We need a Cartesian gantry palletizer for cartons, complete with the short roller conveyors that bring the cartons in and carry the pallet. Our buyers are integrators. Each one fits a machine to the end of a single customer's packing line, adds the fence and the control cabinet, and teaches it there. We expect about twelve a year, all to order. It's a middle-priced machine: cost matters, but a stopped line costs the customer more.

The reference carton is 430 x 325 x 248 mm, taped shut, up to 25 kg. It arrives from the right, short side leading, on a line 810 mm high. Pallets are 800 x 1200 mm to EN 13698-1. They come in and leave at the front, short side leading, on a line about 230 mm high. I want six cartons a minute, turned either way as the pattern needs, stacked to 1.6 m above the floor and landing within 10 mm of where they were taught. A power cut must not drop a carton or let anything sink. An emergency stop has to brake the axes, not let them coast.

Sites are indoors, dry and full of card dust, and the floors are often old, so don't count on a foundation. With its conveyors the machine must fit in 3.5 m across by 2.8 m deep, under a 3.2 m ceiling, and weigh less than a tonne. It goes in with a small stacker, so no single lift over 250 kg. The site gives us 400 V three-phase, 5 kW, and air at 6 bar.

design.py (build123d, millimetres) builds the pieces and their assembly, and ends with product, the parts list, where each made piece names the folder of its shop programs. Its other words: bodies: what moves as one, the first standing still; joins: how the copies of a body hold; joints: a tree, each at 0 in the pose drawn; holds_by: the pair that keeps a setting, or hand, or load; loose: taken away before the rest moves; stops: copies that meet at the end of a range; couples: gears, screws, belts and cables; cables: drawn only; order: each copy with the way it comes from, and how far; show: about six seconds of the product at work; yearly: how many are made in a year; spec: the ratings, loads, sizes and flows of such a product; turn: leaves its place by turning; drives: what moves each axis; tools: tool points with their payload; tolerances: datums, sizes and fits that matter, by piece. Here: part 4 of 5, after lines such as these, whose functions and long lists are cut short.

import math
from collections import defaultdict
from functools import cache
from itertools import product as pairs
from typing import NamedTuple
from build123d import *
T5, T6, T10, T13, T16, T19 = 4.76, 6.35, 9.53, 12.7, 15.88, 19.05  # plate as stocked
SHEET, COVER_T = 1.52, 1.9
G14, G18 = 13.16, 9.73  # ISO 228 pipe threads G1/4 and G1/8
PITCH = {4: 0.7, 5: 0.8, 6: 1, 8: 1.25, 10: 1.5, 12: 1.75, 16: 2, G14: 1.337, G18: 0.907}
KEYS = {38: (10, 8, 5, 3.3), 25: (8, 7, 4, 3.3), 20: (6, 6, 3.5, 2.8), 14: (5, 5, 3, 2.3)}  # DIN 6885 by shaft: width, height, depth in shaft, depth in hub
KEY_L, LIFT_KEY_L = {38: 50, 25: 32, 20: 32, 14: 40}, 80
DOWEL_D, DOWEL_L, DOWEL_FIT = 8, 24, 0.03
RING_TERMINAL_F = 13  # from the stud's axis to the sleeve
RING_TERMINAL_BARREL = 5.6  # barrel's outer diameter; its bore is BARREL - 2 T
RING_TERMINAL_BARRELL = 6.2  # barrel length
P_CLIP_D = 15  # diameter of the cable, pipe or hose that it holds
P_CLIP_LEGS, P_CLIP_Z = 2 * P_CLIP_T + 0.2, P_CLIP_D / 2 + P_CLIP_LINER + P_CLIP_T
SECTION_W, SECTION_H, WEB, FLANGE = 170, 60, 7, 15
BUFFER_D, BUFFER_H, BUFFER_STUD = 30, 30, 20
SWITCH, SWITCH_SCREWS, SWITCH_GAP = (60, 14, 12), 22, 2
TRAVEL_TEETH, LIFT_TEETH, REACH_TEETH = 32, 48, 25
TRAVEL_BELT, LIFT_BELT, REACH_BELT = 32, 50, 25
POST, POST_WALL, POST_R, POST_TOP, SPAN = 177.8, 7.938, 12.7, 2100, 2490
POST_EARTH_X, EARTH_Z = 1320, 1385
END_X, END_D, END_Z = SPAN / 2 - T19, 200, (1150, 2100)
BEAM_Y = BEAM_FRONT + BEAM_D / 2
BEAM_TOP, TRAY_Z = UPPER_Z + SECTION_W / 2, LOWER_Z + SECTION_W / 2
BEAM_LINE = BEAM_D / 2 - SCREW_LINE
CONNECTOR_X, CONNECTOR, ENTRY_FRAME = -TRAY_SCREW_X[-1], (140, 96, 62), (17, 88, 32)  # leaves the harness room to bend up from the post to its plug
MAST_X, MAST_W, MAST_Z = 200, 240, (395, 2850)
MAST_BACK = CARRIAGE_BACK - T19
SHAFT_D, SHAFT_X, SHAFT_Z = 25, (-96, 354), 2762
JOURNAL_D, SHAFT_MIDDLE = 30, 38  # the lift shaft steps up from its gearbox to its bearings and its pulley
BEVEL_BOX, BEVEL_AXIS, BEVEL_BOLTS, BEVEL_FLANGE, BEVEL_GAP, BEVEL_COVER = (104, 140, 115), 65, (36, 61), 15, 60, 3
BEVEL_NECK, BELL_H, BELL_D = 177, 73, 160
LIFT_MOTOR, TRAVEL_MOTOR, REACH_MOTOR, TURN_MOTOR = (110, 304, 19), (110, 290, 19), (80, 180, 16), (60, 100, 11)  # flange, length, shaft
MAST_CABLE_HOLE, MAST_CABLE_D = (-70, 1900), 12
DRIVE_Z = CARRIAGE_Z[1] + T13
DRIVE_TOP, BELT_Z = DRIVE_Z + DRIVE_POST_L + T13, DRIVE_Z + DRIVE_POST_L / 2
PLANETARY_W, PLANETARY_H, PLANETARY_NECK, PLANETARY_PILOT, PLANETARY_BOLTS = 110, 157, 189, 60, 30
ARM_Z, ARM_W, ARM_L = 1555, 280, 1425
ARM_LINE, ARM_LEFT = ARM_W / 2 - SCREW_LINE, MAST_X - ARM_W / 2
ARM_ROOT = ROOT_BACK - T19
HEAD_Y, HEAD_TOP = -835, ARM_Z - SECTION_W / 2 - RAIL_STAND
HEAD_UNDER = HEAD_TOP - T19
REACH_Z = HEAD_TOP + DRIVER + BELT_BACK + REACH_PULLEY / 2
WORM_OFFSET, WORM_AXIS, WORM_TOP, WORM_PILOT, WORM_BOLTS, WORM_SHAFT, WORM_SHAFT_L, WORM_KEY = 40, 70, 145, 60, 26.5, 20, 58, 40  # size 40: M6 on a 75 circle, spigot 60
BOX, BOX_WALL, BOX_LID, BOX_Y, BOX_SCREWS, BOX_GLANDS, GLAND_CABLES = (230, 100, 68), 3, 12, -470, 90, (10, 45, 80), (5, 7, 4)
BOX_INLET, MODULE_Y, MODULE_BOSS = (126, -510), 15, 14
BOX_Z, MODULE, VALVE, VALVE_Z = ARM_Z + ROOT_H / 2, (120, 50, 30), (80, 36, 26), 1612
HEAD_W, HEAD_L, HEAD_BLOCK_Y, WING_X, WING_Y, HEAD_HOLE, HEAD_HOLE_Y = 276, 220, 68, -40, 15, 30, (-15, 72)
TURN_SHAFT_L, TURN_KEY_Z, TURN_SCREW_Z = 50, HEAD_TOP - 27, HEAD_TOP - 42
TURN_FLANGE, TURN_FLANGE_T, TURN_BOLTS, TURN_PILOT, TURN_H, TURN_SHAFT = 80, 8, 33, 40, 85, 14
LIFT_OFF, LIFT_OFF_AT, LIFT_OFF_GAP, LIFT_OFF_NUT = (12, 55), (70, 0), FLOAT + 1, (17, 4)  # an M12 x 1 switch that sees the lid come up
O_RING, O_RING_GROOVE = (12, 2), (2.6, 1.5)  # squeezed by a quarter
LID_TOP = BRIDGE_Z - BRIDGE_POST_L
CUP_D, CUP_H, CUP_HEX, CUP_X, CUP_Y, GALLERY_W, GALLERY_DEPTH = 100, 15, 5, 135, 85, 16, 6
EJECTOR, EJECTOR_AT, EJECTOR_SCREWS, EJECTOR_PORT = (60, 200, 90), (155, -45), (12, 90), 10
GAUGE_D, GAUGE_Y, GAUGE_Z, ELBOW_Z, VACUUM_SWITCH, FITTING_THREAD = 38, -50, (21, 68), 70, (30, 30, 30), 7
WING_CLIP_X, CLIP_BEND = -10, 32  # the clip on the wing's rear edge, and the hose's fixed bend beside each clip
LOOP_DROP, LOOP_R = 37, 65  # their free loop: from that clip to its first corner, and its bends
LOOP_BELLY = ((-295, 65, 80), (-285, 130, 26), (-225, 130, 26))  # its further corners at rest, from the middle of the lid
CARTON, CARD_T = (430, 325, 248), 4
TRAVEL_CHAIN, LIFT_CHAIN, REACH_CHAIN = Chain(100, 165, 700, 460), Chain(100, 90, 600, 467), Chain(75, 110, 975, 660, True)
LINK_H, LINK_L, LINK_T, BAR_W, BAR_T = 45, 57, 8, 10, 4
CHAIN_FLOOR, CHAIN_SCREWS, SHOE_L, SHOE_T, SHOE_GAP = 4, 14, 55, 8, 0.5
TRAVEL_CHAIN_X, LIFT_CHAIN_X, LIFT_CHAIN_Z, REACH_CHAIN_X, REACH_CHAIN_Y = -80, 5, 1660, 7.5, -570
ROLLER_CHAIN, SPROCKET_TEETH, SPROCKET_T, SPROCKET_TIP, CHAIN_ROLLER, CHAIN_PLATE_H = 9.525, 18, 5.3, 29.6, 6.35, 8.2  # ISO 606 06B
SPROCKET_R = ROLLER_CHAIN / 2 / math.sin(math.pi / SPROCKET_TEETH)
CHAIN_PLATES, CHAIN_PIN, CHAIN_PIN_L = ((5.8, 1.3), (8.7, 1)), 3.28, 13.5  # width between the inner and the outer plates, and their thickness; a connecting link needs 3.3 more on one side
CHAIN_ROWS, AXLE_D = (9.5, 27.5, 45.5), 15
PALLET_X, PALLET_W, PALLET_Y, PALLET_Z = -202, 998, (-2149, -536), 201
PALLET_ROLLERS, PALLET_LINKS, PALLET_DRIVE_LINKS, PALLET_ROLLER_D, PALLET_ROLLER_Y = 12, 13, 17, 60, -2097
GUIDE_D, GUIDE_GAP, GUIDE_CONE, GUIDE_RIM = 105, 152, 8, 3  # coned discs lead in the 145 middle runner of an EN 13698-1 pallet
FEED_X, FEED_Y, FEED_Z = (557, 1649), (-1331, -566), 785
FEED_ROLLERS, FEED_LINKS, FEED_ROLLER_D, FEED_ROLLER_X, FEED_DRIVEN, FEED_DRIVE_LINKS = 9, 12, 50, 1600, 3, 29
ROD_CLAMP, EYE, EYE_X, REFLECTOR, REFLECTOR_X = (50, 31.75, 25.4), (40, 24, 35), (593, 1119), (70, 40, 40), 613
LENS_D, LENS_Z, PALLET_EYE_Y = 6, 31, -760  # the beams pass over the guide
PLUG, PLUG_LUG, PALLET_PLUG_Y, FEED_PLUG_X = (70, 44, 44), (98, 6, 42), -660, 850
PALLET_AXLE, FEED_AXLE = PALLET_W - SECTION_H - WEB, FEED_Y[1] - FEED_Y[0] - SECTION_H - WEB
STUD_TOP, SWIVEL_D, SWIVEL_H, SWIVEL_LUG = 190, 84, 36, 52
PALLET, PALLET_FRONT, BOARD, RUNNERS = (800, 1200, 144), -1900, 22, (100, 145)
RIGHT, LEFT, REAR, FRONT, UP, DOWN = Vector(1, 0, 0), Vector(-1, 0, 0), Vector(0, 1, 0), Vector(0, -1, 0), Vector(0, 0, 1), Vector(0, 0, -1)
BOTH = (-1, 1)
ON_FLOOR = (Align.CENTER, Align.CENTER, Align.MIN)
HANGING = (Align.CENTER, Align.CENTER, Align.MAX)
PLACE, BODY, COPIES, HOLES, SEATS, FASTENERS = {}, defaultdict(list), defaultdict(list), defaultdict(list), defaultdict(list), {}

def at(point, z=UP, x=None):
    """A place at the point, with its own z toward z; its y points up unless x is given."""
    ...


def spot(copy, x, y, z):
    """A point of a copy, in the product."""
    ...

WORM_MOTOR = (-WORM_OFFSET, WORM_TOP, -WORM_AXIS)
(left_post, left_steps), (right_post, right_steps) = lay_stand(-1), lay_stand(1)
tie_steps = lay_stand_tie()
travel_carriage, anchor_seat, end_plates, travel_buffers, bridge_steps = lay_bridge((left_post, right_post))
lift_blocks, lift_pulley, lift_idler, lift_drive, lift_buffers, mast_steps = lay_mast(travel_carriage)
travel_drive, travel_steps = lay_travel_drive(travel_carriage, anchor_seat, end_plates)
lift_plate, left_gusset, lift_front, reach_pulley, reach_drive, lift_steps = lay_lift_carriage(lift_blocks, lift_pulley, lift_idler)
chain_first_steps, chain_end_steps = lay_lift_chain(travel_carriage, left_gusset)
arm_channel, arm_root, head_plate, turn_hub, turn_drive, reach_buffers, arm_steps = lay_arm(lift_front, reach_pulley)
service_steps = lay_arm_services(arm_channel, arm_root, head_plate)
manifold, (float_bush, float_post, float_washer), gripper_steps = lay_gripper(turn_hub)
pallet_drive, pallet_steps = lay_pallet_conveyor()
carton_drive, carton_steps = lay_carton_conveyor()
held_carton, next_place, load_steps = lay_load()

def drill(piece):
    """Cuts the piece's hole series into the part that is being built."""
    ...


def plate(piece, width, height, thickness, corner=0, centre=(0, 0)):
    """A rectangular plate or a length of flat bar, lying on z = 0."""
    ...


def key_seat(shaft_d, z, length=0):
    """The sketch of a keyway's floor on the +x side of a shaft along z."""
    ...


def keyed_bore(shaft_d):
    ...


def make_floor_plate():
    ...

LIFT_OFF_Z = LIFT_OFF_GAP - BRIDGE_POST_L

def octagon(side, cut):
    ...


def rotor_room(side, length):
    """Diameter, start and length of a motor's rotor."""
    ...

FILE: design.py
def servo(side, length, shaft, neck):
    """A servo motor, flange on z = 0, with its encoder, and its brake if it has one, under the end cover and its sockets toward +x."""
    d, start, run = rotor_room(side, length)
    with BuildPart() as part:
        extrude(octagon(side, 0.06 * side), 12)
        Cylinder(0.44 * side, length, align=ON_FLOOR)
        extrude(Plane.XY.offset(12 + neck) * octagon(side, 0.16 * side), 0.76 * length - 13 - neck)
        extrude(Plane.XY.offset(0.76 * length) * octagon(side, 0.1 * side), 0.24 * length)
        with Locations(*[(i * 0.4 * side, j * 0.4 * side, 12) for i, j in pairs(BOTH, BOTH)]):
            if neck:
                Cylinder(6.5, 8, align=ON_FLOOR)
        if side == REACH_MOTOR[0]:
            with Locations(*[at((side / 2, s * 17, length - 20), RIGHT) for s in BOTH]):
                Cylinder(12, 50, align=ON_FLOOR)
                Cylinder(14, 22, align=ON_FLOOR)
        else:
            with Locations((side / 2, 0, length)):
                Box(0.25 * side, 0.7 * side, 0.24 * length, align=(Align.MIN, Align.CENTER, Align.MAX))
        Cylinder(shaft / 2 + 0.05, start + run + 20, align=ON_FLOOR, mode=Mode.SUBTRACT)
        with Locations((0, 0, start - 0.1)):
            Cylinder(d / 2 + 0.5, run + 0.2, align=ON_FLOOR, mode=Mode.SUBTRACT)
    return part.part


def rotor(side, length, shaft, reach, gear, gear_l):
    """A rotor with its shaft, which reaches into the gearbox and ends in the worm or pinion; teeth left off"""
    d, start, run = rotor_room(side, length)
    with BuildPart() as part:
        with Locations((0, 0, -reach)):
            Cylinder(shaft / 2, reach + start + run + 19, align=ON_FLOOR)
            Cylinder(gear / 2, gear_l, align=ON_FLOOR)
        with Locations((0, 0, start)):
            Cylinder(d / 2, run, align=ON_FLOOR)
    return part.part


@cache
def bell_section():
    """The motor bell, rising from the gearbox's neck to the motor's face."""
    with BuildSketch(Plane.XZ) as section:
        Polygon((0, 0), (42, 0), (62, 4), (70, 38), (BELL_D / 2, 42), (BELL_D / 2, BELL_H), (0, BELL_H), align=None)
    return section.sketch


def bell():
    with BuildPart() as part:
        revolve(bell_section(), Axis.Z)
        with Locations((0, 0, BELL_H)), PolarLocations(BELL_D / 2 - 4, 4, 45):
            Cylinder(12, 30, align=HANGING)
    return part.part


WHEEL_D, PINION_D, WORM_D = 108, 28, 24


def make_lift_gearbox():
    """Bevel-helical gearbox with a hollow output along z and its input along -y."""
    depth, height, width = BEVEL_BOX
    with BuildPart() as part:
        Box(height - 4, height, BEVEL_FLANGE, align=HANGING)
        with Locations((0, 0, -BEVEL_AXIS)):
            Box(depth + 20, height - 4, width - BEVEL_FLANGE)
            with Locations(*[(0, s * (height / 2 - 12), 0) for s in BOTH]):
                Box(height - 4, 24, width - BEVEL_FLANGE)  # feet
            with Locations((0, -height / 2 - 30, 0)):
                Box(depth - 6, 74, 88)
        with Locations(at((0, 0, -BEVEL_AXIS), FRONT, RIGHT)):
            Cylinder(42, BEVEL_NECK, align=ON_FLOOR)
            with Locations((0, 0, BEVEL_NECK)):
                add(bell())
            with Locations((0, 0, 30)):
                Cylinder(PINION_D / 2 + 1, BEVEL_NECK + BELL_H, align=ON_FLOOR, mode=Mode.SUBTRACT)
        with Locations((0, 0, -width)):
            Cylinder(40, BEVEL_COVER - 1, align=HANGING)  # bearing cover
        with Locations(*[at((s * (height / 2 - 2), j * (height / 2 - 12), -BEVEL_AXIS + i * 36), LEFT * s) for s, i, j in pairs(BOTH, BOTH, BOTH)]):
            Cylinder(4, 12, align=ON_FLOOR, mode=Mode.SUBTRACT)
        Cylinder(20.05, 3 * width, mode=Mode.SUBTRACT)
        with Locations((0, 0, PINION_D / 2 + 0.9 - BEVEL_AXIS)):
            Cylinder(WHEEL_D / 2 + 0.5, 12.2, align=ON_FLOOR, mode=Mode.SUBTRACT)
        drill("Lift gearbox")
    return part.part


def make_lift_gearbox_output():
    with BuildPart() as part:
        Cylinder(20, BEVEL_BOX[2] + BEVEL_COVER, align=HANGING)
        with Locations((0, 0, PINION_D / 2 + 1 - BEVEL_AXIS)):
            Cylinder(WHEEL_D / 2, 12, align=ON_FLOOR)
        extrude(keyed_bore(SHAFT_D), 2 * BEVEL_BOX[2], DOWN, mode=Mode.SUBTRACT)
    return part.part


def make_lift_motor():
    return servo(*LIFT_MOTOR, 45)


def make_lift_motor_rotor():
    return rotor(*LIFT_MOTOR, BEVEL_NECK + BELL_H - 32, PINION_D, 20)


def planetary_output(shaft_d, shaft_l, carrier_d, key_z):
    with BuildPart() as part:
        with Locations((0, 0, -shaft_l)):
            Cylinder(shaft_d / 2, shaft_l + 20, align=ON_FLOOR)
        chamfer(part.edges().sort_by(Axis.Z)[0], 0.5)
        with Locations((0, 0, 20)):
            Cylinder(carrier_d / 2, 25, align=ON_FLOOR)
        extrude(key_seat(shaft_d, key_z), shaft_d, mode=Mode.SUBTRACT)
    return part.part


def make_travel_gearbox():
    with BuildPart() as part:
        extrude(octagon(PLANETARY_W, 8), 20)
        Cylinder(PLANETARY_W / 2 - 3, PLANETARY_H, align=ON_FLOOR)
        extrude(Plane.XY.offset(PLANETARY_H - 35) * octagon(PLANETARY_W, 12), 35)
        Cylinder(42, PLANETARY_NECK, align=ON_FLOOR)
        Cylinder(PLANETARY_PILOT / 2 - 0.02, 5, align=HANGING)
        with Locations((0, 0, PLANETARY_NECK)):
            add(bell())
        Hole(SHAFT_D / 2 + 0.05)
        with Locations((0, 0, 19.9)):
            Cylinder(35.5, 25.2, align=ON_FLOOR, mode=Mode.SUBTRACT)
        drill("Travel gearbox")
    return part.part


def make_travel_gearbox_output():
    return planetary_output(SHAFT_D, DRIVE_TOP - DRIVE_Z - 3, 70, BELT_Z - DRIVE_TOP)


def make_travel_motor():
    return servo(*TRAVEL_MOTOR, 45)


def make_travel_motor_rotor():
    return rotor(*TRAVEL_MOTOR, PLANETARY_NECK + BELL_H - 45.5, WORM_D, 30)


def make_turn_gearbox():
    with BuildPart() as part:
        extrude(octagon(TURN_FLANGE, 3), TURN_FLANGE_T)
        Cylinder(TURN_MOTOR[0] / 2, TURN_H, align=ON_FLOOR)
        extrude(Plane.XY.offset(TURN_H - 20) * octagon(TURN_MOTOR[0], 4), 20)
        Cylinder(TURN_PILOT / 2 - 0.02, 3, align=HANGING)
        Hole(TURN_SHAFT / 2 + 0.05)
        with Locations((0, 0, 19.9)):
            Cylinder(22.5, 25.2, align=ON_FLOOR, mode=Mode.SUBTRACT)
        drill("Turn gearbox")
    return part.part


def make_turn_gearbox_output():
    return planetary_output(TURN_SHAFT, TURN_SHAFT_L, 44, TURN_KEY_Z - HEAD_TOP)


def make_turn_motor():
    return servo(*TURN_MOTOR, 0)


def make_turn_motor_rotor():
    return rotor(*TURN_MOTOR, TURN_H - 45.5, 13, 15)


WORM_WHEEL_D = 2 * WORM_OFFSET - WORM_D - 1


def worm_gearbox(piece, flange):
    """Size 40 worm gearbox: its output along z, its worm along y, the motor's flange on top."""
    with BuildPart() as part:
        with Locations((-12.5, 0, -WORM_AXIS)):
            Box(125, 100, 80)
        fillet(part.edges().filter_by(Axis.Z), 8)
        Cylinder(45, WORM_AXIS - 40, align=HANGING)
        Cylinder(WORM_PILOT / 2 - 0.05, 3, align=ON_FLOOR)
        with Locations((0, 0, -WORM_AXIS - 40)):
            Cylinder(32, 3, align=HANGING)
        with Locations(at(WORM_MOTOR, FRONT)):
            Cylinder(35, WORM_TOP, align=ON_FLOOR)
            Cylinder(flange / 2, 12, align=ON_FLOOR) if flange > 100 else Box(flange, flange, 12, align=ON_FLOOR)
            Cylinder(WORM_D / 2 + 0.5, WORM_TOP + 31, align=ON_FLOOR, mode=Mode.SUBTRACT)
        with Locations((0, 0, -WORM_AXIS - 30)):
            Cylinder(WORM_SHAFT / 2 + 0.05, 2 * WORM_AXIS, align=ON_FLOOR, mode=Mode.SUBTRACT)
        with Locations((0, 0, -WORM_AXIS)):
            Cylinder(WORM_WHEEL_D / 2 + 1, 20.2, mode=Mode.SUBTRACT)
        drill(piece)
    return part.part


def worm_output():
    with BuildPart() as part:
        with Locations((0, 0, WORM_SHAFT_L)):
            Cylinder(WORM_SHAFT / 2, WORM_SHAFT_L + WORM_AXIS + 29, align=HANGING)
        chamfer(part.edges().sort_by(Axis.Z)[-1], 0.5)
        with Locations((0, 0, -WORM_AXIS)):
            Cylinder(WORM_WHEEL_D / 2, 20)
        extrude(key_seat(WORM_SHAFT, WORM_KEY), WORM_SHAFT, mode=Mode.SUBTRACT)
    return part.part


def make_reach_gearbox():
    return worm_gearbox("Reach gearbox", REACH_MOTOR[0])


def make_reach_gearbox_output():
    return worm_output()


def make_reach_motor():
    return servo(*REACH_MOTOR, 0)


def make_reach_motor_rotor():
    return rotor(*REACH_MOTOR, WORM_TOP + 30, WORM_D, 60)


IEC_FLANGE, IEC_D, IEC_L, IEC_SHAFT = 140, 118, 200, 11  # IEC 63 B5
TERMINALS, TERMINALS_AT = (60, 80, 80), (72, 0, 85)


def make_conveyor_gearbox():
    return worm_gearbox("Conveyor gearbox", IEC_FLANGE)


def make_conveyor_gearbox_output():
    return worm_output()


def make_conveyor_motor():
    d, start, run = rotor_room(IEC_D, IEC_L)
    with BuildPart() as part:
        Cylinder(IEC_FLANGE / 2, 9, align=ON_FLOOR)
        Cylinder(46, IEC_L, align=ON_FLOOR)
        with BuildSketch(Plane.XY.offset(35)):
            Circle(IEC_D / 2 - 9)
            with PolarLocations(IEC_D / 2 - 6, 20):
                Rectangle(12, 3)  # cooling fins
        extrude(amount=100)
        with Locations((0, 0, IEC_L)):
            Cylinder(IEC_D / 2 + 1, 65, align=HANGING)  # fan cowl
        fillet(part.edges().filter_by(GeomType.CIRCLE).sort_by(Axis.Z)[-1], 16)
        with Locations(TERMINALS_AT):
            Box(*TERMINALS)
        Cylinder(IEC_SHAFT / 2 + 0.05, start + run + 20, align=ON_FLOOR, mode=Mode.SUBTRACT)
        with Locations((0, 0, start - 0.1)):
            Cylinder(d / 2 + 0.5, run + 0.2, align=ON_FLOOR, mode=Mode.SUBTRACT)
    return part.part


def make_conveyor_motor_rotor():
    return rotor(IEC_D, IEC_L, IEC_SHAFT, WORM_TOP + 30, WORM_D, 60)


def chain_stations(chain):
    """The pivots of a cable chain: place and heading."""
    fixed, bend, moving = (round(run / LINK_L) for run in (chain.fixed, math.pi * chain.radius, chain.moving))
    turns = [math.pi * k / bend for k in range(bend)]
    return ([(Vector(chain.fixed * k / fixed, 0), 0) for k in range(fixed)]
            + [(Vector(chain.fixed + chain.radius * math.sin(a), chain.radius * (1 - math.cos(a))), a) for a in turns]
            + [(Vector(chain.fixed - chain.moving * k / moving, 2 * chain.radius), math.pi) for k in range(moving + 1)])


def chain_bar_sketch(chain):
    """Cross bars on both edges of every second link."""
    pivots = chain_stations(chain)
    with BuildSketch() as bars:
        for (p, a), (q, b) in list(zip(pivots, pivots[1:]))[2:-1:2]:
            with Locations(Location((p + q) / 2, math.degrees(a + b) / 2)), GridLocations(1, LINK_H * math.cos((b - a) / 2) - BAR_T, 1, 2):
                Rectangle(BAR_W, BAR_T)
    return bars.sketch


def chain_links(piece, chain):
    """Both side bands and the fixed end's floor. The links are drawn as one piece, as they lie at rest"""
    pivots = chain_stations(chain)
    edge = lambda s: [p + Vector(-math.sin(a), math.cos(a)) * (s * LINK_H / 2) for p, a in pivots]
    with BuildPart() as part:
        with BuildSketch(Plane.XY.offset(chain.width / 2 - LINK_T)):
            Polygon(*edge(-1), *edge(1)[::-1], align=None)
        extrude(amount=LINK_T)
        with BuildSketch(Plane.XY.offset(chain.width / 2)):
            with Locations(*[Location(p, math.degrees(a)) for p, a in pivots[1:-1]]):
                Rectangle(1.5, LINK_H + 2)  # seams
                Circle(8)  # pivots
        extrude(amount=-1.5, mode=Mode.SUBTRACT)
        extrude(chain_bar_sketch(chain), chain.width / 2, UP, mode=Mode.SUBTRACT)
        mirror(about=Plane.XY)
        with Locations((SHOE_L / 2, (LINK_H - CHAIN_FLOOR) / 2 * (1 if chain.floor_inside else -1), 0)):
            Box(SHOE_L, CHAIN_FLOOR, chain.width - 2 * LINK_T)
        drill(piece)
    return part.part


def chain_bars(chain):
    with BuildPart() as part:
        extrude(chain_bar_sketch(chain), chain.width / 2, UP, both=True)
    return part.part


def chain_shoe(piece, chain):
    """The moving end's bracket, whose cheeks take the last link."""
    with BuildPart() as part:
        Box(SHOE_L, chain.width + 7, SHOE_T, align=ON_FLOOR)
        with GridLocations(1, chain.width + 4, 1, 2):
            Box(SHOE_L, 3, 35, align=HANGING)
        drill(piece)
    return part.part


def make_travel_cable_chain_links():
    return chain_links("Travel cable chain links", TRAVEL_CHAIN)


def make_travel_cable_chain_bars():
    return chain_bars(TRAVEL_CHAIN)


def make_travel_cable_chain_shoe():
    return chain_shoe("Travel cable chain shoe", TRAVEL_CHAIN)


def make_lift_cable_chain_links():
    return chain_links("Lift cable chain links", LIFT_CHAIN)


def make_lift_cable_chain_bars():
    return chain_bars(LIFT_CHAIN)


def make_lift_cable_chain_shoe():
    return chain_shoe("Lift cable chain shoe", LIFT_CHAIN)


def make_reach_cable_chain_links():
    return chain_links("Reach cable chain links", REACH_CHAIN)


def make_reach_cable_chain_bars():
    return chain_bars(REACH_CHAIN)


def make_reach_cable_chain_shoe():
    return chain_shoe("Reach cable chain shoe", REACH_CHAIN)


def make_base_connector():
    with BuildPart() as part:
        Box(*CONNECTOR, align=ON_FLOOR)
        fillet(part.edges().filter_by(Axis.Z), 6)
        Box(30, 2 * BEAM_LINE + 16, CHAIN_FLOOR, align=ON_FLOOR)
        with Locations((10, 0, CONNECTOR[2])):
            Box(100, 60, 12, align=ON_FLOOR)  # the cabinet's harness plugs in from above
        with Locations((CONNECTOR[0] / 2, 0, LINK_H / 2)):
            Box(*ENTRY_FRAME, align=(Align.MIN, Align.CENTER, Align.CENTER))  # seals and grips each cable that runs to the chain
        drill("Base connector")
    return part.part


GLAND_Z, GLAND_L = 35, 18


def make_junction_box():
    with BuildPart() as part:
        with BuildSketch():
            RectangleRounded(BOX[0], BOX[1], 5)
        extrude(amount=BOX[2])
        with BuildSketch(Plane.XY.offset(BOX_WALL)):
            Rectangle(BOX[0] - 2 * BOX_WALL, BOX[1] - 2 * BOX_WALL)
            with GridLocations(BOX[0] - 16, BOX[1] - 16, 2, 2):
                Rectangle(14, 14, mode=Mode.SUBTRACT)
        extrude(amount=BOX[2], mode=Mode.SUBTRACT)
        with Locations(*[(s * (MODULE[0] / 2 + 6), MODULE_Y, BOX_WALL) for s in BOTH]):
            Cylinder(6, MODULE_BOSS, align=ON_FLOOR)
        glands = [(at((x, -BOX[1] / 2, GLAND_Z), FRONT), 20, d) for x, d in zip(BOX_GLANDS, GLAND_CABLES)]
        for place, across, cable_d in [*glands, (at((BOX_INLET[0] - MAST_X, BOX_INLET[1] - BOX_Y, 0), DOWN), 11, 4)]:
            with Locations(place):
                Cylinder(across / 2, GLAND_L, align=ON_FLOOR)
                Cylinder(cable_d / 2 + 0.1, 2 * GLAND_L, mode=Mode.SUBTRACT)
        drill("Junction box")
    return part.part


def make_junction_box_lid():
    with BuildPart() as part:
        with BuildSketch():
            RectangleRounded(BOX[0], BOX[1], 5)
        extrude(amount=BOX_LID)
        chamfer(part.edges().group_by(Axis.Z)[-1], 2)
        Box(BOX[0] - 32, BOX[1] - 2 * BOX_WALL, BOX_LID - BOX_WALL, align=ON_FLOOR, mode=Mode.SUBTRACT)
        drill("Junction box lid")
    return part.part


def make_input_and_output_module():
    with BuildPart() as part:
        Box(*MODULE, align=ON_FLOOR)
        Box(MODULE[0] + 24, 16, 6, align=ON_FLOOR)
        with Locations((0, -MODULE[1] / 2, MODULE[2])):
            Box(MODULE[0], 24, 8, mode=Mode.SUBTRACT)  # a row of spring terminals, whose wires come in from the glands' side
        with Locations(at((0, -MODULE[1] / 2, GLAND_Z - BOX_WALL - MODULE_BOSS), REAR)), GridLocations(5, 1, 23, 1):
            Cylinder(1.5, 8, align=ON_FLOOR, mode=Mode.SUBTRACT)
        drill("Input and output module")
    return part.part


COIL_PLUG = 25


def make_air_valve():
    with BuildPart() as part:
        Box(*VALVE, align=ON_FLOOR)
        with Locations((0, -VALVE[1] / 2 - 8, VALVE[2] / 2)):
            Box(30, 16, 22)  # coil
            Cylinder(5, COIL_PLUG, rotation=(0, 90, 0), align=ON_FLOOR)
        with Locations(at((0, 0, VALVE[2] / 2), RIGHT)):
            Cylinder(8, VALVE[0] + 24)  # push-in ports
        drill("Air valve")
    return part.part


CUP_THREAD, CUP_NECK = 9.5, 9


def make_suction_cup():
    with BuildPart() as part:
        with BuildSketch(Plane.XZ):
            Polygon((6, -CUP_HEX), (16, -CUP_HEX), (CUP_D / 2 - 8, -CUP_NECK), (CUP_D / 2, 1 - CUP_H), (CUP_D / 2, -CUP_H), (CUP_D / 2 - 3, -CUP_H), (CUP_D / 2 - 10, -12), (10, -11), (6, -11), align=None)
        revolve(axis=Axis.Z)
    return part.part


def make_suction_cup_fitting():
    with BuildPart() as part:
        with BuildSketch():
            RegularPolygon(8.5, 6, major_radius=False)
        extrude(amount=-CUP_HEX)
        Cylinder(6, 11, align=HANGING)
        with Locations((0, 0, -11)):
            Cylinder(9, 1.5, align=HANGING)
        Cylinder(G14 / 2, CUP_THREAD, align=ON_FLOOR)
        Hole(3)
    return part.part


def make_vacuum_ejector():
    with BuildPart() as part:
        Box(*EJECTOR, align=ON_FLOOR)
        chamfer(part.edges().filter_by(Axis.Y).group_by(Axis.Z)[-1], 3)
        with Locations((CUP_X - EJECTOR_AT[0], 0)):
            Cylinder(EJECTOR_PORT / 2, 40, align=ON_FLOOR, mode=Mode.SUBTRACT)  # suction port
        with BuildSketch(), Locations((CUP_X - EJECTOR_AT[0], 0)):
            Circle(O_RING[0] / 2 + O_RING_GROOVE[0])
            Circle(O_RING[0] / 2, mode=Mode.SUBTRACT)
        extrude(amount=O_RING_GROOVE[1], mode=Mode.SUBTRACT)
        with Locations((-8, EJECTOR[1] / 2, EJECTOR[2] / 2)), GridLocations(10, 1, 3, 1):
            Box(4, 8, 60, mode=Mode.SUBTRACT)  # silencer slots
        drill("Vacuum ejector")
    return part.part


def make_ejector_o_ring():
    with BuildPart() as part:
        Torus(sum(O_RING) / 2, O_RING[1] / 2)
    return part.part


def make_vacuum_gauge():
    with BuildPart() as part:
        Cylinder(GAUGE_D / 2, 12, align=ON_FLOOR)
        fillet(part.edges().sort_by(Axis.Z)[-1], 3)
        Cylinder(G18 / 2, FITTING_THREAD, align=HANGING)
    return part.part


ELBOW_OUT, ELBOW_L = 22, 34


def make_air_elbow():
    with BuildPart() as part:
        Cylinder(9, ELBOW_OUT + 9, align=ON_FLOOR)
        Cylinder(G18 / 2, FITTING_THREAD, align=HANGING)
        with Locations(at((0, 0, ELBOW_OUT), LEFT)):
            Cylinder(8, ELBOW_L, align=ON_FLOOR)
    return part.part


def make_vacuum_switch():
    with BuildPart() as part:
        Box(*VACUUM_SWITCH, align=ON_FLOOR)
        fillet(part.edges().filter_by(Axis.Z), 4)
        Cylinder(G18 / 2, T6, align=HANGING)
    return part.part


@cache
def sprocket_sketch(turn=0):
    with BuildSketch() as teeth:
        Circle(SPROCKET_TIP)
        with PolarLocations(SPROCKET_R, SPROCKET_TEETH, 90 + turn):
            Circle(CHAIN_ROLLER / 2 + 0.05, mode=Mode.SUBTRACT)
            Polygon((-1.4, -2.8), (3, -4.9), (3, 4.9), (-1.4, 2.8), align=None, mode=Mode.SUBTRACT)
    return teeth.sketch


def roller(d, length, rows, tube, guides=()):
    """A conveyor roller's shell with its sprockets; the sealed bearings in its ends aren't drawn"""
    with BuildPart() as part:
        with Locations((0, 0, 3)):
            Cylinder(17.5, tube[0], align=ON_FLOOR)
        with Locations((0, 0, tube[0])):
            Cylinder(d / 2, length - sum(tube), align=ON_FLOOR)
        for z, way in guides:
            with Locations(at((0, 0, z), way)):
                Cone(d / 2, GUIDE_D / 2, GUIDE_CONE, align=ON_FLOOR)
                with Locations((0, 0, GUIDE_CONE)):
                    Cylinder(GUIDE_D / 2, GUIDE_RIM, align=ON_FLOOR)
        for z, turn in rows:
            extrude(Plane.XY.offset(z) * sprocket_sketch(turn), SPROCKET_T / 2, UP, both=True)
        with Locations((0, 0, tube[0] + 14)):
            Cylinder(d / 2 - (3 if guides else 1.5), length - sum(tube) - 28, align=ON_FLOOR, mode=Mode.SUBTRACT)
        Hole(AXLE_D / 2 + 0.05)
    return part.part


def roller_axle(piece, length, end):
    with BuildPart() as part:
        Cylinder(AXLE_D / 2, length, align=ON_FLOOR)
        Cylinder(10, 2.8, align=ON_FLOOR)
        with Locations((0, 0, length - end + 0.2)):
            Cylinder(10, 2.8, align=ON_FLOOR)
        drill(piece)
    return part.part


PALLET_TUBE, FEED_TUBE = (40, 3), (56, 3)  # from the axle's ends


def make_pallet_roller():
    return roller(PALLET_ROLLER_D, PALLET_AXLE, [(z, 0) for z in CHAIN_ROWS[:2]], PALLET_TUBE, [((PALLET_W + s * GUIDE_GAP) / 2 - WEB, UP * s) for s in BOTH])


def make_pallet_roller_axle():
    return roller_axle("Pallet roller axle", PALLET_AXLE, PALLET_TUBE[1])

def make_carton_roller():
    return roller(FEED_ROLLER_D, FEED_AXLE, [(z, 0) for z in CHAIN_ROWS[1:]], FEED_TUBE)


def make_carton_drive_roller():
    return roller(FEED_ROLLER_D, FEED_AXLE, list(zip(CHAIN_ROWS, (90, 0, 0))), FEED_TUBE)


def make_carton_roller_axle():
    return roller_axle("Carton roller axle", FEED_AXLE, FEED_TUBE[1])


def make_drive_sprocket():
    with BuildPart() as part:
        extrude(sprocket_sketch(), SPROCKET_T / 2, UP, both=True)
        Cylinder(19, 20, align=HANGING)
        extrude(keyed_bore(WORM_SHAFT), 30, both=True, mode=Mode.SUBTRACT)
        drill("Drive sprocket")
    return part.part


def roller_chain(links):
    """A loop over two equal sprockets; each row of plates is drawn as one band"""
    centres, half = links * ROLLER_CHAIN, SPROCKET_TEETH // 2
    run = [(k * ROLLER_CHAIN, SPROCKET_R) for k in range(links)] + [(centres + SPROCKET_R * math.sin(math.pi * k / half), SPROCKET_R * math.cos(math.pi * k / half)) for k in range(half)]
    with BuildPart() as part:
        for between, thickness in CHAIN_PLATES:
            with BuildSketch(Plane.XY.offset(between / 2)), Locations((centres / 2, 0)):
                SlotCenterToCenter(centres, 2 * SPROCKET_R + CHAIN_PLATE_H)
                SlotCenterToCenter(centres, 2 * SPROCKET_R - CHAIN_PLATE_H, mode=Mode.SUBTRACT)
            extrude(amount=thickness)
        mirror(about=Plane.XY)
        with Locations(*run, *[(centres - x, -y) for x, y in run]):
            Cylinder(CHAIN_ROLLER / 2, CHAIN_PLATES[0][0] + 0.2)
            Cylinder(CHAIN_PIN / 2, CHAIN_PIN_L)
    return part.part


def make_pallet_roller_chain():
    return roller_chain(PALLET_LINKS)


def make_pallet_drive_chain():
    return roller_chain(PALLET_DRIVE_LINKS)


def make_carton_roller_chain():
    return roller_chain(FEED_LINKS)


def make_carton_drive_chain():
    return roller_chain(FEED_DRIVE_LINKS)


def make_levelling_foot_base():
    """A swivel base with a lug for a floor anchor."""
    with BuildPart() as part:
        with BuildSketch():
            with BuildLine():
                CenterArc((0, 0), SWIVEL_D / 2, 65, 230)
                CenterArc((SWIVEL_LUG, 0), 20, -65, 130)
                for s in BOTH:
                    Line(Vector(SWIVEL_D / 2, 0).rotate(Axis.Z, s * 65), Vector(SWIVEL_LUG, 0) + Vector(20, 0).rotate(Axis.Z, s * 65))
            make_face()
        extrude(amount=18)
        fillet(part.edges().group_by(Axis.Z)[-1], 7)
        with Locations((0, 0, 17)):
            Cone(SWIVEL_D / 2 - 6, 14, SWIVEL_H - 17, align=ON_FLOOR)
        with Locations((0, 0, SWIVEL_H - 10)):
            Sphere(8, mode=Mode.SUBTRACT)
            Cylinder(5, 20, align=ON_FLOOR, mode=Mode.SUBTRACT)
    return part.part


def make_levelling_foot_stud():
    with BuildPart() as part:
        with Locations((0, 0, SWIVEL_H - 10)):
            Sphere(8)
            Cylinder(4.5, 12, align=ON_FLOOR)
        with BuildSketch(Plane.XY.offset(SWIVEL_H + 1)):
            RegularPolygon(8.5, 6, major_radius=False)
        extrude(amount=8)
        with Locations((0, 0, STUD_TOP)):
            Cylinder(6, STUD_TOP - SWIVEL_H - 9, align=HANGING)
    return part.part


def make_conveyor_connector():
    with BuildPart() as part:
        Box(*PLUG, align=ON_FLOOR)
        fillet(part.edges().filter_by(Axis.Z), 4)
        Box(PLUG_LUG[0], 20, PLUG_LUG[1], align=ON_FLOOR)
        with Locations(at((0, -PLUG[1] / 2, PLUG[2] / 2), FRONT)):
            Cylinder(14, 12, align=ON_FLOOR)  # takes the cabinet's harness
        drill("Conveyor connector")
    return part.part


def optical_sensor(piece):
    with BuildPart() as part:
        Box(*EYE, align=ON_FLOOR)
        fillet(part.edges().filter_by(Axis.Z), 3)
        with Locations(at((0, EYE[1] / 2, LENS_Z), REAR)):
            Cylinder(LENS_D / 2, 1, align=ON_FLOOR)
        drill(piece)
    return part.part


def make_light_barrier():
    return optical_sensor("Light barrier")


def make_diffuse_sensor():
    return optical_sensor("Diffuse sensor")


def make_reflector():
    return plate("Reflector", *REFLECTOR, 3)


def make_pallet():
    width, length, height = PALLET
    with BuildPart() as part:
        for x, w in ((0, RUNNERS[1]), *((s * (width - RUNNERS[0]) / 2, RUNNERS[0]) for s in BOTH)):
            with Locations((x, 0)):
                Box(w, length, BOARD, align=ON_FLOOR)
            with Locations((x, 0, BOARD)), GridLocations(1, (length - 130) / 2, 1, 3):
                Box(w - 2, 128, height - 3 * BOARD, align=ON_FLOOR)
        with Locations((0, 0, height - 2 * BOARD)), GridLocations(1, (length - 130) / 2, 1, 3):
            Box(width, 130, BOARD, align=ON_FLOOR)
        for x, w in ((0, 145), *((s * 164, 100) for s in BOTH), *((s * (width - 145) / 2, 145) for s in BOTH)):
            with Locations((x, 0, height - BOARD)):
                Box(w - 2, length - 2, BOARD, align=ON_FLOOR)
    return part.part


def make_carton():
    with BuildPart() as part:
        Box(*CARTON, align=ON_FLOOR)
        fillet(part.edges(), 3)
        with Locations((0, 0, CARD_T)):
            Box(*(size - 2 * CARD_T for size in CARTON), align=ON_FLOOR, mode=Mode.SUBTRACT)
        with Locations((0, 0, CARTON[2])):
            Box(CARTON[0] - 4 * CARD_T, 1.5, 3 * CARD_T, mode=Mode.SUBTRACT)  # where the flaps meet
    return part.part


# ================================================================ cables and hoses
BEND = 4  # in diameters


def cable(d, finish, *legs):
    """A cable along straight runs with round corners. A leg is a body and its corners; a fourth figure sets a corner's own radius."""
    corners = [(body, Vector(c[:3]), c[3] if len(c) > 3 else BEND * d) for body, *run in legs for c in map(tuple, run)]
    runs = [b[1] - a[1] for a, b in zip(corners, corners[1:])]
    ways = [run.normalized() for run in runs]
    backs = [0] + [r * math.tan(math.radians(a.get_angle(b)) / 2) for (_, _, r), a, b in zip(corners[1:], ways, ways[1:])] + [0]
    through = []
    for k, (run, way) in enumerate(zip(runs, ways)):
        room = min(1, run.length / (backs[k] + backs[k + 1] + 1e-6))
        for j, point in ((k, corners[k][1] + way * backs[k] * room), (k + 1, corners[k + 1][1] - way * backs[k + 1] * room)):
            if not through or (point - Vector(through[-1][1])).length > 1:
                through.append([corners[j][0], [round(v, 2) for v in point], [round(v, 3) for v in way]])
    return {"d": d, "finish": finish, "through": through}


def lane(axis, chain, body, carried, offset):
    """The legs of a cable through a cable chain."""
    point = lambda x, y: tuple(spot(f"{axis} cable chain links-1", x, y, offset))
    turn = chain.fixed + chain.radius
    return (body, point(0, 0), (*point(turn, 0), chain.radius), (*point(turn, 2 * chain.radius), chain.radius)), (carried, point(chain.fixed - chain.moving, 2 * chain.radius))


CHAIN_Z, LIFT_CHAIN_Y = TRAY_Z + SHEET + LINK_H / 2, MAST_BACK - T5 - LINK_H / 2
CHAIN_TOP, LIFT_CHAIN_END_Y, REACH_CHAIN_Z = CHAIN_Z + 2 * TRAVEL_CHAIN.radius, LIFT_CHAIN_Y - 2 * LIFT_CHAIN.radius, spot("Reach cable chain links-1", 0, 0, 0).Z
PAST_MOTOR, SOCKET_Z, WING_HOLE_Y = ARM_LEFT - 15, REACH_Z + WORM_TOP + REACH_MOTOR[1] - 20, HEAD_Y + HEAD_HOLE_Y[0]
BLACK, GREY, BLUE, GREEN = "black rubber", "grey plastic", "#1d7fd0 plastic", "#8db62c plastic"


def to_mast(y):
    return ("frame", (CONNECTOR_X + CONNECTOR[0] / 2 + ENTRY_FRAME[0], y, CHAIN_Z)), *lane("Travel", TRAVEL_CHAIN, "frame", "mast", BEAM_Y - y)


def to_arm(y, x, z):
    """Round the carriage's edge, through the lift chain, and forward between the reach motor and the gusset."""
    return *to_mast(y), ("mast", (x, y, CHAIN_TOP), (x, LIFT_CHAIN_Y, CHAIN_TOP)), *lane("Lift", LIFT_CHAIN, "mast", "arm", LIFT_CHAIN_X - x), ("arm", (x, LIFT_CHAIN_END_Y, z), (PAST_MOTOR, -350, z), (PAST_MOTOR, -485, z))


def to_head(x, z):
    """Through the reach chain and down through the head carriage's wing."""
    return *lane("Reach", REACH_CHAIN, "arm", "head", x - REACH_CHAIN_X), ("head", (x, WING_HOLE_Y, REACH_CHAIN_Z - 2 * REACH_CHAIN.radius), (x, WING_HOLE_Y, z))


def to_gripper(d, finish, on_arm, x, side, onward, on_cup_plate):
    """A lead through the reach chain to the wing's clip, and in a free loop to the clip on the turn axis. The loop winds half a turn
    round the posts either way. side is the lead's side of the bundle, and onward its run from the axis to the next corner."""
    wing, axis = (spot(band, 0, 0, P_CLIP_Z) for band in COPIES["Hose clip band"])
    offset, bend, z = side * (P_CLIP_D - d) / 2, min(BEND * d, CLIP_BEND), REACH_CHAIN_Z - 2 * REACH_CHAIN.radius
    top, end = wing + REAR * offset, axis + UP * offset
    belly = [Vector(MAST_X, HEAD_Y, LID_TOP) + corner + (REAR + UP).normalized() * offset for corner in LOOP_BELLY]
    hanging = cable(d, finish, ("arm", *on_arm), *lane("Reach", REACH_CHAIN, "arm", "head", x - REACH_CHAIN_X),
                    ("head", (x, WING_HOLE_Y, z), (top.X, top.Y, z, bend), top, *((*p, LOOP_R) for p in (top + DOWN * LOOP_DROP, *belly))))
    turning = cable(d, finish, ("gripper", end, (*(end + RIGHT * onward), bend)), ("cup plate", *on_cup_plate))
    return {**hanging, "through": hanging["through"] + turning["through"]}


def to_reach_socket(y, x, z, side):
    socket = spot("Reach motor-1", REACH_MOTOR[0] / 2 + 50, side * 17, REACH_MOTOR[1] - 20)
    return *to_arm(y, x, z), ("arm", (socket.X, -580, z), (socket.X, -580, SOCKET_Z), socket)


def from_box(gland, y):
    return (MAST_X + gland, BOX_Y + MODULE_Y - MODULE[1] / 2, BOX_Z + GLAND_Z), (MAST_X + gland, y, BOX_Z + GLAND_Z)


def switch_end(number, end):
    return spot(f"Limit switch-{number}", end * SWITCH[0] / 2, 0, SWITCH[2] / 2)


def conveyor_cables():
    """From each motor's terminal box and each sensor to its conveyor's connector."""
    pallet_box, carton_box = (spot(drive[2], TERMINALS_AT[0], s * TERMINALS[1] / 2, TERMINALS_AT[2]) for drive, s in ((pallet_drive, 1), (carton_drive, -1)))
    pallet_plug, carton_plug = (spot(connector, s * PLUG[0] / 2, 0, PLUG[2] / 2) for connector, s in zip(COPIES["Conveyor connector"], BOTH))
    pallet_eye, outside = spot("Diffuse sensor-1", EYE[0] / 2, 0, 8), PALLET_X + PALLET_W / 2 + 4
    behind, web_y, stop_x, flange_y = PALLET_Y[1] + 45, FEED_Y[0] + SECTION_H + 8, FEED_X[0] + 8, FEED_Y[1] - SECTION_H - 20
    cables = [cable(9, BLACK, ("frame", pallet_box, (pallet_box.X, behind, pallet_box.Z), (pallet_plug.X, behind, pallet_plug.Z), pallet_plug)),
              cable(9, BLACK, ("frame", carton_box, (carton_box.X, carton_box.Y, carton_plug.Z), carton_plug + RIGHT * 50, carton_plug)),
              cable(4, GREY, ("frame", pallet_eye, pallet_eye + REAR * 20, (outside, pallet_eye.Y + 20, pallet_eye.Z), (outside, pallet_eye.Y + 20, pallet_plug.Z),
                              (pallet_plug.X, pallet_eye.Y + 20, pallet_plug.Z), pallet_plug + FRONT * PLUG[0]))]
    for eye, s in (("Light barrier-1", 1), ("Diffuse sensor-2", -1)):
        start, z = spot(eye, s * EYE[0] / 2, 0, 8), carton_plug.Z - s * 4
        x = start.X + s * 20
        cables.append(cable(4, GREY, ("frame", start, (x, start.Y, start.Z), (x, web_y, start.Z), (x, web_y, z), (stop_x, web_y, z), (stop_x, flange_y, z), (FEED_PLUG_X, flange_y, z), (FEED_PLUG_X, carton_plug.Y - PLUG[1] / 2, z))))
    return cables


def harness():
    travel_socket = spot(travel_drive[2], 0.625 * TRAVEL_MOTOR[0], 0, 0.76 * TRAVEL_MOTOR[1])
    lift_socket = spot(lift_drive[2], 0.625 * LIFT_MOTOR[0], 0.35 * LIFT_MOTOR[0], 0.88 * LIFT_MOTOR[1])
    turn_socket = spot(turn_drive[2], 0.75 * TURN_MOTOR[0], 0, 0.88 * TURN_MOTOR[1])
    inlet, outlet = (spot("Air valve-1", s * (VALVE[0] / 2 + 12), 0, VALVE[2] / 2) for s in BOTH)
    coil, elbow = spot("Air valve-1", COIL_PLUG, -VALVE[1] / 2 - 8, VALVE[2] / 2), spot("Air elbow-1", -ELBOW_L, 0, ELBOW_OUT)
    vacuum_switch, lift_off_inlet = spot("Vacuum switch-1", VACUUM_SWITCH[0] / 2, 0, VACUUM_SWITCH[2] / 2), spot("Vacuum switch-1", 0, -VACUUM_SWITCH[1] / 2, VACUUM_SWITCH[2] / 4)
    *post_earths, earth = (spot(ring, RING_TERMINAL_F + RING_TERMINAL_BARRELL - 1, 0, RING_TERMINAL_BARREL / 2) for ring in COPIES["Earth ring terminal"])
    connector_top, behind = TRAY_Z + SHEET + CONNECTOR[2], BEAM_Y + END_D / 2 + 8
    lift_off = spot("Lift-off switch-1", 0, 0, LIFT_OFF_Z + LIFT_OFF[1])
    travel_switch, lift_switch, reach_switch = switch_end(1, -1), switch_end(4, 1), switch_end(6, 1)
    gland_z, under_head = BOX_Z + GLAND_Z, HEAD_UNDER - 36
    on_end_plate, on_root_plate = 2.5 - END_X, (BOX_INLET[0], ARM_ROOT - 2.5)  # the limit switches' cables lie on these plates, beyond the strokes' ends
    return [
        cable(12, BLACK, *to_mast(133.5), ("mast", (100, 133.5, CHAIN_TOP), (100, 215, 1800), (100, 215, 2440), travel_socket + DOWN * 70, travel_socket)),
        cable(12, BLACK, *to_mast(72), ("mast", (12, 72, CHAIN_TOP), (12, -95, 1750), (66, -95, 1850), (66, -95, lift_socket.Z - 100), (66, lift_socket.Y, lift_socket.Z), lift_socket)),
        cable(9, BLACK, *to_reach_socket(121, -31, 1765, -1)),
        cable(6, BLACK, *to_reach_socket(112, -22.5, 1750, 1)),
        cable(8, BLACK, *to_arm(103.5, -15, REACH_CHAIN_Z), ("arm", (10, -545, REACH_CHAIN_Z)), *to_head(10, under_head), ("head", (MAST_X, HEAD_Y + HEAD_HOLE_Y[1], under_head), (MAST_X, HEAD_Y + HEAD_HOLE_Y[1], turn_socket.Z), turn_socket)),
        cable(GLAND_CABLES[1], BLACK, *to_arm(94.5, -7, 1730), ("arm", (75, -585, 1730), *from_box(BOX_GLANDS[1], -585)[::-1])),
        cable(10, BLUE, *to_arm(84.5, 1, 1640), ("arm", inlet + REAR * 35, inlet)),
        # The hose is polyurethane 10 x 6.5, the switch cable a torsion-rated PUR lead. Spiral wrap, left undrawn, binds and shields them from clip to clip
        to_gripper(10, BLUE, (outlet, outlet + FRONT * 50, (-35, outlet.Y - 50, outlet.Z), (-35, -518, outlet.Z), (0, -518, REACH_CHAIN_Z)), x=0, side=-1, onward=48,
                   on_cup_plate=((215, elbow.Y, LID_TOP + 10), elbow + LEFT * 45, elbow)),
        to_gripper(GLAND_CABLES[0], BLACK, (*from_box(BOX_GLANDS[0], -554), (17.5, -554, REACH_CHAIN_Z)), x=17.5, side=1, onward=42, on_cup_plate=(vacuum_switch + RIGHT * 27, vacuum_switch)),
        cable(4, GREY, ("gripper", lift_off, lift_off + UP * 18, lift_off + (32, 0, 18)), ("cup plate", (lift_off.X + 32, HEAD_Y - 22, lift_off_inlet.Z), (MAST_X, HEAD_Y - 22, lift_off_inlet.Z), lift_off_inlet)),
        cable(GLAND_CABLES[2], BLACK, ("arm", (MAST_X + MODULE[0] / 2, BOX_Y - 2, gland_z), (MAST_X + BOX_GLANDS[2], BOX_Y - 2, gland_z), (MAST_X + BOX_GLANDS[2], -605, gland_z), (120, -695, 1650), (20, -695, 1650), (20, -695, coil.Z), coil + FRONT * 18, coil)),
        cable(4, GREY, ("frame", switch_end(2, -1), switch_end(1, 1))),
        cable(4, GREY, ("frame", travel_switch, (on_end_plate, travel_switch.Y, travel_switch.Z), (on_end_plate, travel_switch.Y, connector_top + 35),
                        (CONNECTOR_X - 60, travel_switch.Y, connector_top + 35), (CONNECTOR_X - 60, travel_switch.Y, connector_top))),
        cable(4, GREEN, ("frame", earth, (earth.X, 125, earth.Z), (earth.X, 125, connector_top + 35), (CONNECTOR_X - 56, 125, connector_top + 35), (CONNECTOR_X - 56, 125, connector_top))),
        *(cable(4, GREEN, ("frame", start, start - RIGHT * (s * 20), (s * (SPAN / 2 + 10), behind, EARTH_Z), (x, behind, EARTH_Z), (x, behind, connector_top + 45), (x, 135, connector_top + 45), (x, 135, connector_top)))
          for s, start, x in zip(BOTH, post_earths, (CONNECTOR_X - 48, CONNECTOR_X + 62))),
        cable(4, GREY, ("mast", switch_end(3, 1), switch_end(4, -1))),
        cable(4, GREY, *to_mast(62), ("mast", (70, 62, CHAIN_TOP), (17, 20, 1800), (17, MAST_CABLE_HOLE[0], 1840), (40, *MAST_CABLE_HOLE), (110, *MAST_CABLE_HOLE), (110, MAST_CABLE_HOLE[0], lift_switch.Z + 50), lift_switch + UP * 50, lift_switch)),
        cable(4, GREY, ("arm", switch_end(5, 1), switch_end(6, -1))),
        cable(4, GREY, ("arm", reach_switch, (*on_root_plate, reach_switch.Z), (*on_root_plate, ARM_Z), (*BOX_INLET, BOX_Z - 2 * GLAND_L),
                        (*BOX_INLET, gland_z), (BOX_INLET[0] - 6, BOX_Y - 2, gland_z), (MAST_X - MODULE[0] / 2, BOX_Y - 2, gland_z))),
        *conveyor_cables(),
    ]


# ================================================================ parts list
def tapped(piece):
    threads = [{"male": False, "d": b.d, "pitch": PITCH[b.d], "from": list(b.at), "to": list(Vector(b.at) + Vector(b.along) * b.thread)} for b in HOLES[piece] if b.thread]
    return {"threads": threads} if threads else {}


def made(material, finish, *pieces):
    return {piece: {"folder": piece.lower().replace(" ", "_"), "material": material, "finish": finish, **tapped(piece)} for piece in pieces}


def bought(text, *parts, **more):
    """One bought unit; each of its parts is (piece, material, finish, grams)."""
    return {piece: {"bought": text, "material": material, "finish": finish, "grams": grams, **tapped(piece), **more} for piece, material, finish, grams in parts}


def with_stud(entries, piece, d, start, end):
    entries[piece]["threads"] = [{"male": True, "d": d, "pitch": PITCH[d], "from": [0, 0, start], "to": [0, 0, end]}]
    return entries


def bought_gearmotor(name, text, grams, case="aluminium", motor="black paint"):
    parts = (("motor", "aluminium and steel", motor), ("motor rotor", "steel", "steel"), ("gearbox", "aluminium", case), ("gearbox output", "steel", "steel"))
    return bought(text, *((f"{name} {part}", material, finish, g) for (part, material, finish), g in zip(parts, grams)))


def bought_cable_chain(axis, chain, grams):
    return bought(f"cable chain {chain.width - 2 * LINK_T} x {LINK_H - 2 * BAR_T} inside, radius {chain.radius}, end brackets with threaded inserts and strain relief combs", (f"{axis} cable chain links", "PA6-GF30", "black plastic", grams),
                  (f"{axis} cable chain bars", "aluminium", "aluminium", 250), (f"{axis} cable chain shoe", "PA6-GF30", "black plastic", 80))


def bought_belt(width, *parts):
    return bought(f"timing belt AT10, {width} wide, open length, polyurethane with high-flex steel cords", *((piece, "TPU", "#e9e6dc plastic", grams) for piece, grams in parts), flexible=True)


def bought_pulley(piece, teeth, width, bore, grams):
    return bought(f"timing pulley AT10, {teeth} teeth, for a {width} belt, steel, flanged, bore {bore} with keyway", (piece, "steel", "zinc steel", grams))


def bought_chain(piece, links, grams):
    return bought(f"roller chain 06B-1, {2 * links + SPROCKET_TEETH} pitches", (piece, "steel", "blackened steel", grams), flexible=True)


STANDARD = {"Cap screw": "ISO4762", "Button screw": "ISO7380", "Hexagon screw": "ISO4017", "Set screw": "ISO4026", "Nut": "ISO4032"}
STEEL, PLATE, EXTRUSION = "mild steel S235", "aluminium 6061-T6", "aluminium 6063-T6"
RED, NATURAL, BLACK_ANODISED = "#dc2436 paint", "anodised aluminium", "black anodised"

PIECES = {
    **made(STEEL, RED, "Stand tie", "Floor plate", "Outrigger", "Nose plate", "Rear foot", "Left post", "Right post", "Post cap", "Post gusset"),
    **made(STEEL, "black paint", "Cross member", "Chain guard", "Side cover", "Pallet chain guard", "Pallet stop"),
    **made(STEEL, "zinc steel", "Guard pad", "Switch flag", "Travel chain bracket", "Lift chain plate", "Lift chain bracket", "Reach chain bracket"),
    **made("steel C45", "zinc steel", "Guide rod", "Gearbox standoff", "Shaft end disc", "Turn hub"),
    **made("stainless steel 303", "stainless steel", "Bridge post"),
    **made("galvanised steel DX51D", "zinc steel", "Chain tray", "Drive chain hood"),
    **made("alloy steel 42CrMo4", "blackened steel", "Lift shaft"),  # bought quenched and tempered
    **made("steel C45", "blackened steel", "Lift idler axle", "Travel idler axle", "Reach idler axle"),
    **made(EXTRUSION, NATURAL, "Lower front channel", "Lower rear channel", "Upper front channel", "Upper rear channel", "Left mast channel", "Right mast channel", "Left arm channel", "Right arm channel",
           "Pallet conveyor drive side", "Pallet conveyor idle side", "Carton conveyor rear side", "Carton conveyor front side", "Conveyor leg"),
    **made(PLATE, NATURAL, "Beam spacer", "Beam end plate", "Buffer block", "Belt anchor", "Travel belt clamp", "Travel carriage", "Drive base plate", "Drive top plate", "Drive post", "Travel idler",
           "Mast spacer", "Head cheek", "Torque arm", "Mast foot plate", "Mast head plate", "Lift carriage plate", "Left arm gusset", "Right arm gusset", "Lift carriage front", "Lift clamp pad", "Lift belt clamp",
           "Arm root plate", "Arm end plate", "Reach idler", "Reach belt driver", "Reach belt clamp", "Head carriage", "Flange post", "Bridge plate", "Vacuum manifold", "Manifold lid",
           "Pallet motor plate", "Carton motor plate", "Leg cap", "Leg base plate", "Carton end stop", "Carton guide", "Guard post", "Name plate"),
    **made(PLATE, BLACK_ANODISED, "Lift idler", "Buffer stem", "Guide clamp", "Conveyor end cap"),
    **made("foam", "black rubber", "Manifold gasket"),

    **bought_gearmotor("Travel", "servo motor 400 V 1.5 kW 4.8 N m 3000 rpm with absolute encoder, thermal protector and 24 V spring brake 13 N m, on a planetary gearbox 10:1", (8300, 2800, 6000, 1000)),
    **bought_gearmotor("Lift", "servo motor 400 V 2 kW 6.4 N m 3000 rpm with absolute encoder, thermal protector and 24 V spring brake 13 N m, on a bevel gearbox 20:1", (8500, 3000, 7500, 1400)),
    **bought_gearmotor("Reach", "servo motor 400 V 0.75 kW 2.4 N m 3000 rpm with absolute encoder, thermal protector and 24 V spring brake 2.5 N m, on a worm gearbox 10:1", (2700, 1100, 2000, 700)),
    **bought_gearmotor("Turn", "servo motor 0.2 kW 0.64 N m 3000 rpm with absolute encoder and thermal protector, on a planetary gearbox 50:1", (800, 300, 800, 300)),
    **bought_gearmotor("Conveyor", "IEC induction motor 63 B5, 0.18 kW, 1350 rpm, 230/400 V, with thermal protector, on a worm gearbox 20:1", (3200, 1500, 2200, 700), "#7d8794 paint", "#7d8794 paint"),
    **bought("profile rail and carriage 20, standard, 17.8 kN, rail cut to length", ("Long rail", "hardened steel", "ground steel", 5400), ("Arm rail", "hardened steel", "ground steel", 3100), ("Ball block", "hardened steel", "steel", 300)),
    **bought_belt(TRAVEL_BELT, ("Travel belt span", 475), ("Travel belt loop", 55)), **bought_belt(LIFT_BELT, ("Lift belt", 1450)), **bought_belt(REACH_BELT, ("Reach belt", 480)),
    **bought_pulley("Travel pulley", TRAVEL_TEETH, TRAVEL_BELT, SHAFT_D, 1950), **bought_pulley("Lift pulley", LIFT_TEETH, LIFT_BELT, SHAFT_MIDDLE, 6750), **bought_pulley("Reach pulley", REACH_TEETH, REACH_BELT, WORM_SHAFT, 930),
    **bought("round flange bearing unit UCFC 206, bore 30, spigot 80, with set screws", ("Flange bearing housing", "cast iron", "black paint", 1200), ("Flange bearing inner ring", "bearing steel", "steel", 200)),
    **bought("rubber-metal bush 12 x 25 x 24", ("Torque bush outer sleeve", "steel", "zinc steel", 16), ("Torque bush rubber", "rubber NR", "black rubber", 4), ("Torque bush inner sleeve", "steel", "zinc steel", 16)),
    **bought("flanged sintered bush 16 x 22 x 16, flange 28 x 3", ("Bridge bush", "sintered bronze SINT-A50, oil-soaked", "bronze, brass-coloured", 23.58)),
    **bought("large or penny washer ISO7093 M8, 24 x 2, zinc steel", ("Large washer M8", "mild steel", "zinc steel", 6.23)),
    **bought("toothed lock washer DIN 6798 A 6.4", ("Toothed washer", "spring steel", "zinc steel", 0.3)),
    **bought("P-clip 15 mm, band 12 wide, rubber-lined steel, M5", ("Hose clip band", "zinc steel", "zinc steel", 6.6)),
    **bought("P-clip 15 mm, band 12 wide, rubber-lined steel, M5", ("Hose clip liner", "rubber", "black rubber", 1.6), flexible=True),
    **bought("inductive proximity switch 24 V, M12 x 1, 8 mm on all metals", ("Lift-off switch", "brass", "nickel", 28), threads=[{"male": True, "d": 12, "pitch": 1, "from": [0, 0, LIFT_OFF_Z + LIFT_OFF[1]], "to": [0, 0, 0]}]),
    **bought("lock nut M12 x 1, 17 across flats", ("Lift-off switch nut", "brass", "nickel", 4), threads=[{"male": False, "d": 12, "pitch": 1, "from": [0, 0, 0], "to": [0, 0, LIFT_OFF_NUT[1]]}]),
    **bought("crossed roller bearing with mounting holes 35 x 95 x 15", ("Crossed roller outer ring", "bearing steel", "ground steel", 400), ("Crossed roller inner ring", "bearing steel", "ground steel", 240)),
    "Bearing outer ring": {"bought": "BEARING 6004"}, "Bearing inner ring": {"bought": "BEARING 6004"},  # sealed, with C3 play for the tight seats
    **bought("shaft circlip DIN 471 20 x 1.2, groove 19 x 1.3", ("Circlip", "spring steel", "blackened steel", 1.3), flexible=True),
    **{k: v for d, (w, h, _, _) in KEYS.items() for k, v in bought(f"parallel key DIN6885 A {w} x {h} x {KEY_L[d]}, steel C45", (f"Key for {d} shaft", "steel", "steel", round(0.0074 * w * h * KEY_L[d], 1))).items()},
    **bought(f"parallel key DIN6885 A 8 x 7 x {LIFT_KEY_L}, steel C45", ("Long key for 25 shaft", "steel", "steel", 34)),
    "Dowel": {"bought": f"ISO2338 {DOWEL_D}x{DOWEL_L}"}, "Washer M8": {"bought": "ISO7089 M8"}, "Washer M6": {"bought": "ISO7089 M6"}, "Ejector O-ring": {"bought": f"ORING {O_RING[0]}x{O_RING[1]}"},
    **bought("bonded seal M6, 6.7 x 11 x 1, nitrile", ("Bonded seal", "zinc steel", "zinc steel", 0.35)),  # ring and lip as one piece
    **bought("crimp ring terminal M6, yellow, 4-6 mm2", ("Earth ring terminal", "copper, tinned", "tin", 1.87), ("Earth terminal sleeve", "pvc", "yellow plastic", 0.19)),
    **bought("push-in rubber sleeve grommet for a 12 hole, bore 8", ("Small grommet", "rubber", "black rubber", 1)),
    **bought("push-in rubber sleeve grommet for a 30 hole, bore 26", ("Large grommet", "rubber", "black rubber", 5)),
    **bought("push-in rubber sleeve grommet for a 45 hole, bore 41", ("Harness grommet", "rubber", "black rubber", 10)),
    **{name: {"bought": f"{STANDARD[kind]} {name.partition(',')[0].split()[-1]}"} for name, (kind, _, _) in FASTENERS.items()},
    **with_stud(bought("rubber buffer 30 x 30 with M8 stud", ("Buffer", "rubber", "black rubber", 24), ("Buffer stud", "steel", "zinc steel", 18)), "Buffer stud", 8, 0, -BUFFER_STUD),
    **bought("inductive limit switch 24 V, normally closed, 4 mm on all metals, flat housing", ("Limit switch", "PBT-GF30", "black plastic", 20)),
    **bought_cable_chain("Travel", TRAVEL_CHAIN, 1700), **bought_cable_chain("Lift", LIFT_CHAIN, 1300), **bought_cable_chain("Reach", REACH_CHAIN, 2000),
    **bought("heavy-duty modular connector, surface housing with cable entry frame, 400 V 16 A with signal and air modules", ("Base connector", "aluminium", "grey paint", 1100)),
    **bought("heavy-duty connector, surface housing, 400 V 10 A, 16 poles", ("Conveyor connector", "aluminium", "grey paint", 220)),
    **bought("junction box 230 x 100 x 80, IP65, with four cable glands", ("Junction box", "ABS", "#d9dbd6 plastic", 300), ("Junction box lid", "ABS", "#d9dbd6 plastic", 110)),
    **bought("fieldbus input and output module 24 V 2 A, IP20, eight channels on spring terminals", ("Input and output module", "PA6-GF30", "grey plastic", 260)),
    **bought("solenoid valve 3/2, normally open, 24 V 2 W, for 10 mm hose, 8 bar", ("Air valve", "aluminium", "aluminium", 220)),  # the carton stays held when the power fails
    **bought("multi-stage vacuum ejector, 6 bar, with silencer", ("Vacuum ejector", "aluminium", "#1b3f94 paint", 1500)),
    **with_stud(bought("flat dial gauge 38, G1/8 at the back", ("Vacuum gauge", "ABS", "white plastic", 30)), "Vacuum gauge", G18, 0, -FITTING_THREAD),
    **with_stud(bought("swivel elbow G1/8 for 10 mm hose, 10 bar", ("Air elbow", "brass", "nickel", 40)), "Air elbow", G18, 0, -FITTING_THREAD),
    **with_stud(bought("vacuum switch 24 V, G1/8, 0 to -1 bar", ("Vacuum switch", "PBT-GF30", "grey plastic", 45)), "Vacuum switch", G18, 0, -T6),
    **with_stud(bought("low-form suction cup 100 for cartons, nitrile, on a G1/4 fitting, 265 N at 0.6 bar", ("Suction cup", "rubber NBR", "black rubber", 36), ("Suction cup fitting", "aluminium", "aluminium", 7)), "Suction cup fitting", G14, 0, CUP_THREAD),
    **bought("conveyor roller 60 x 3 on ball bearings, with twin sprocket 06B 18 teeth and two coned guide flanges, axle 15 tapped M8", ("Pallet roller", "steel", "zinc steel", 5200), ("Pallet roller axle", "steel", "zinc steel", 1280)),
    **bought("conveyor roller 50 x 1.5 on ball bearings, with sprockets 06B 18 teeth, axle 15 tapped M8", ("Carton roller", "steel", "zinc steel", 1900), ("Carton drive roller", "steel", "zinc steel", 1950), ("Carton roller axle", "steel", "zinc steel", 940)),
    **bought("sprocket 06B-1, 18 teeth, bore 20 with keyway", ("Drive sprocket", "steel", "blackened steel", 190)),
    **bought_chain("Pallet roller chain", PALLET_LINKS, 170), **bought_chain("Pallet drive chain", PALLET_DRIVE_LINKS, 200),
    **bought_chain("Carton roller chain", FEED_LINKS, 165), **bought_chain("Carton drive chain", FEED_DRIVE_LINKS, 280),
    **with_stud(bought("levelling foot M12 x 145, swivel base 84 with anchor lug, 900 kg", ("Levelling foot base", "PA6-GF30", "black plastic", 190), ("Levelling foot stud", "steel", "zinc steel", 180)), "Levelling foot stud", 12, STUD_TOP, SWIVEL_H + 9),
    **bought("light barrier 24 V, M12 socket", ("Light barrier", "ABS", "black plastic", 40)),
    **bought("diffuse optical sensor 24 V with background suppression, to 0.8 m, M12 socket", ("Diffuse sensor", "ABS", "black plastic", 40)),
    **bought("reflector in its holder", ("Reflector", "ABS", "black plastic", 110)),
    **bought("pallet 800 x 1200", ("Pallet", "pine", "pine", 20000), prop=True), **bought("carton 430 x 325 x 248", ("Carton", "card", "#cf9a5a paint", 550), prop=True),  # cartons drawn empty
}


def copies(piece, shape):
    return [PLACE[copy] * shape for copy in COPIES[piece]]


if __name__ == "__main__":
    assembly = Compound(children=[
        *copies("Floor plate", make_floor_plate()),  # Floor plate
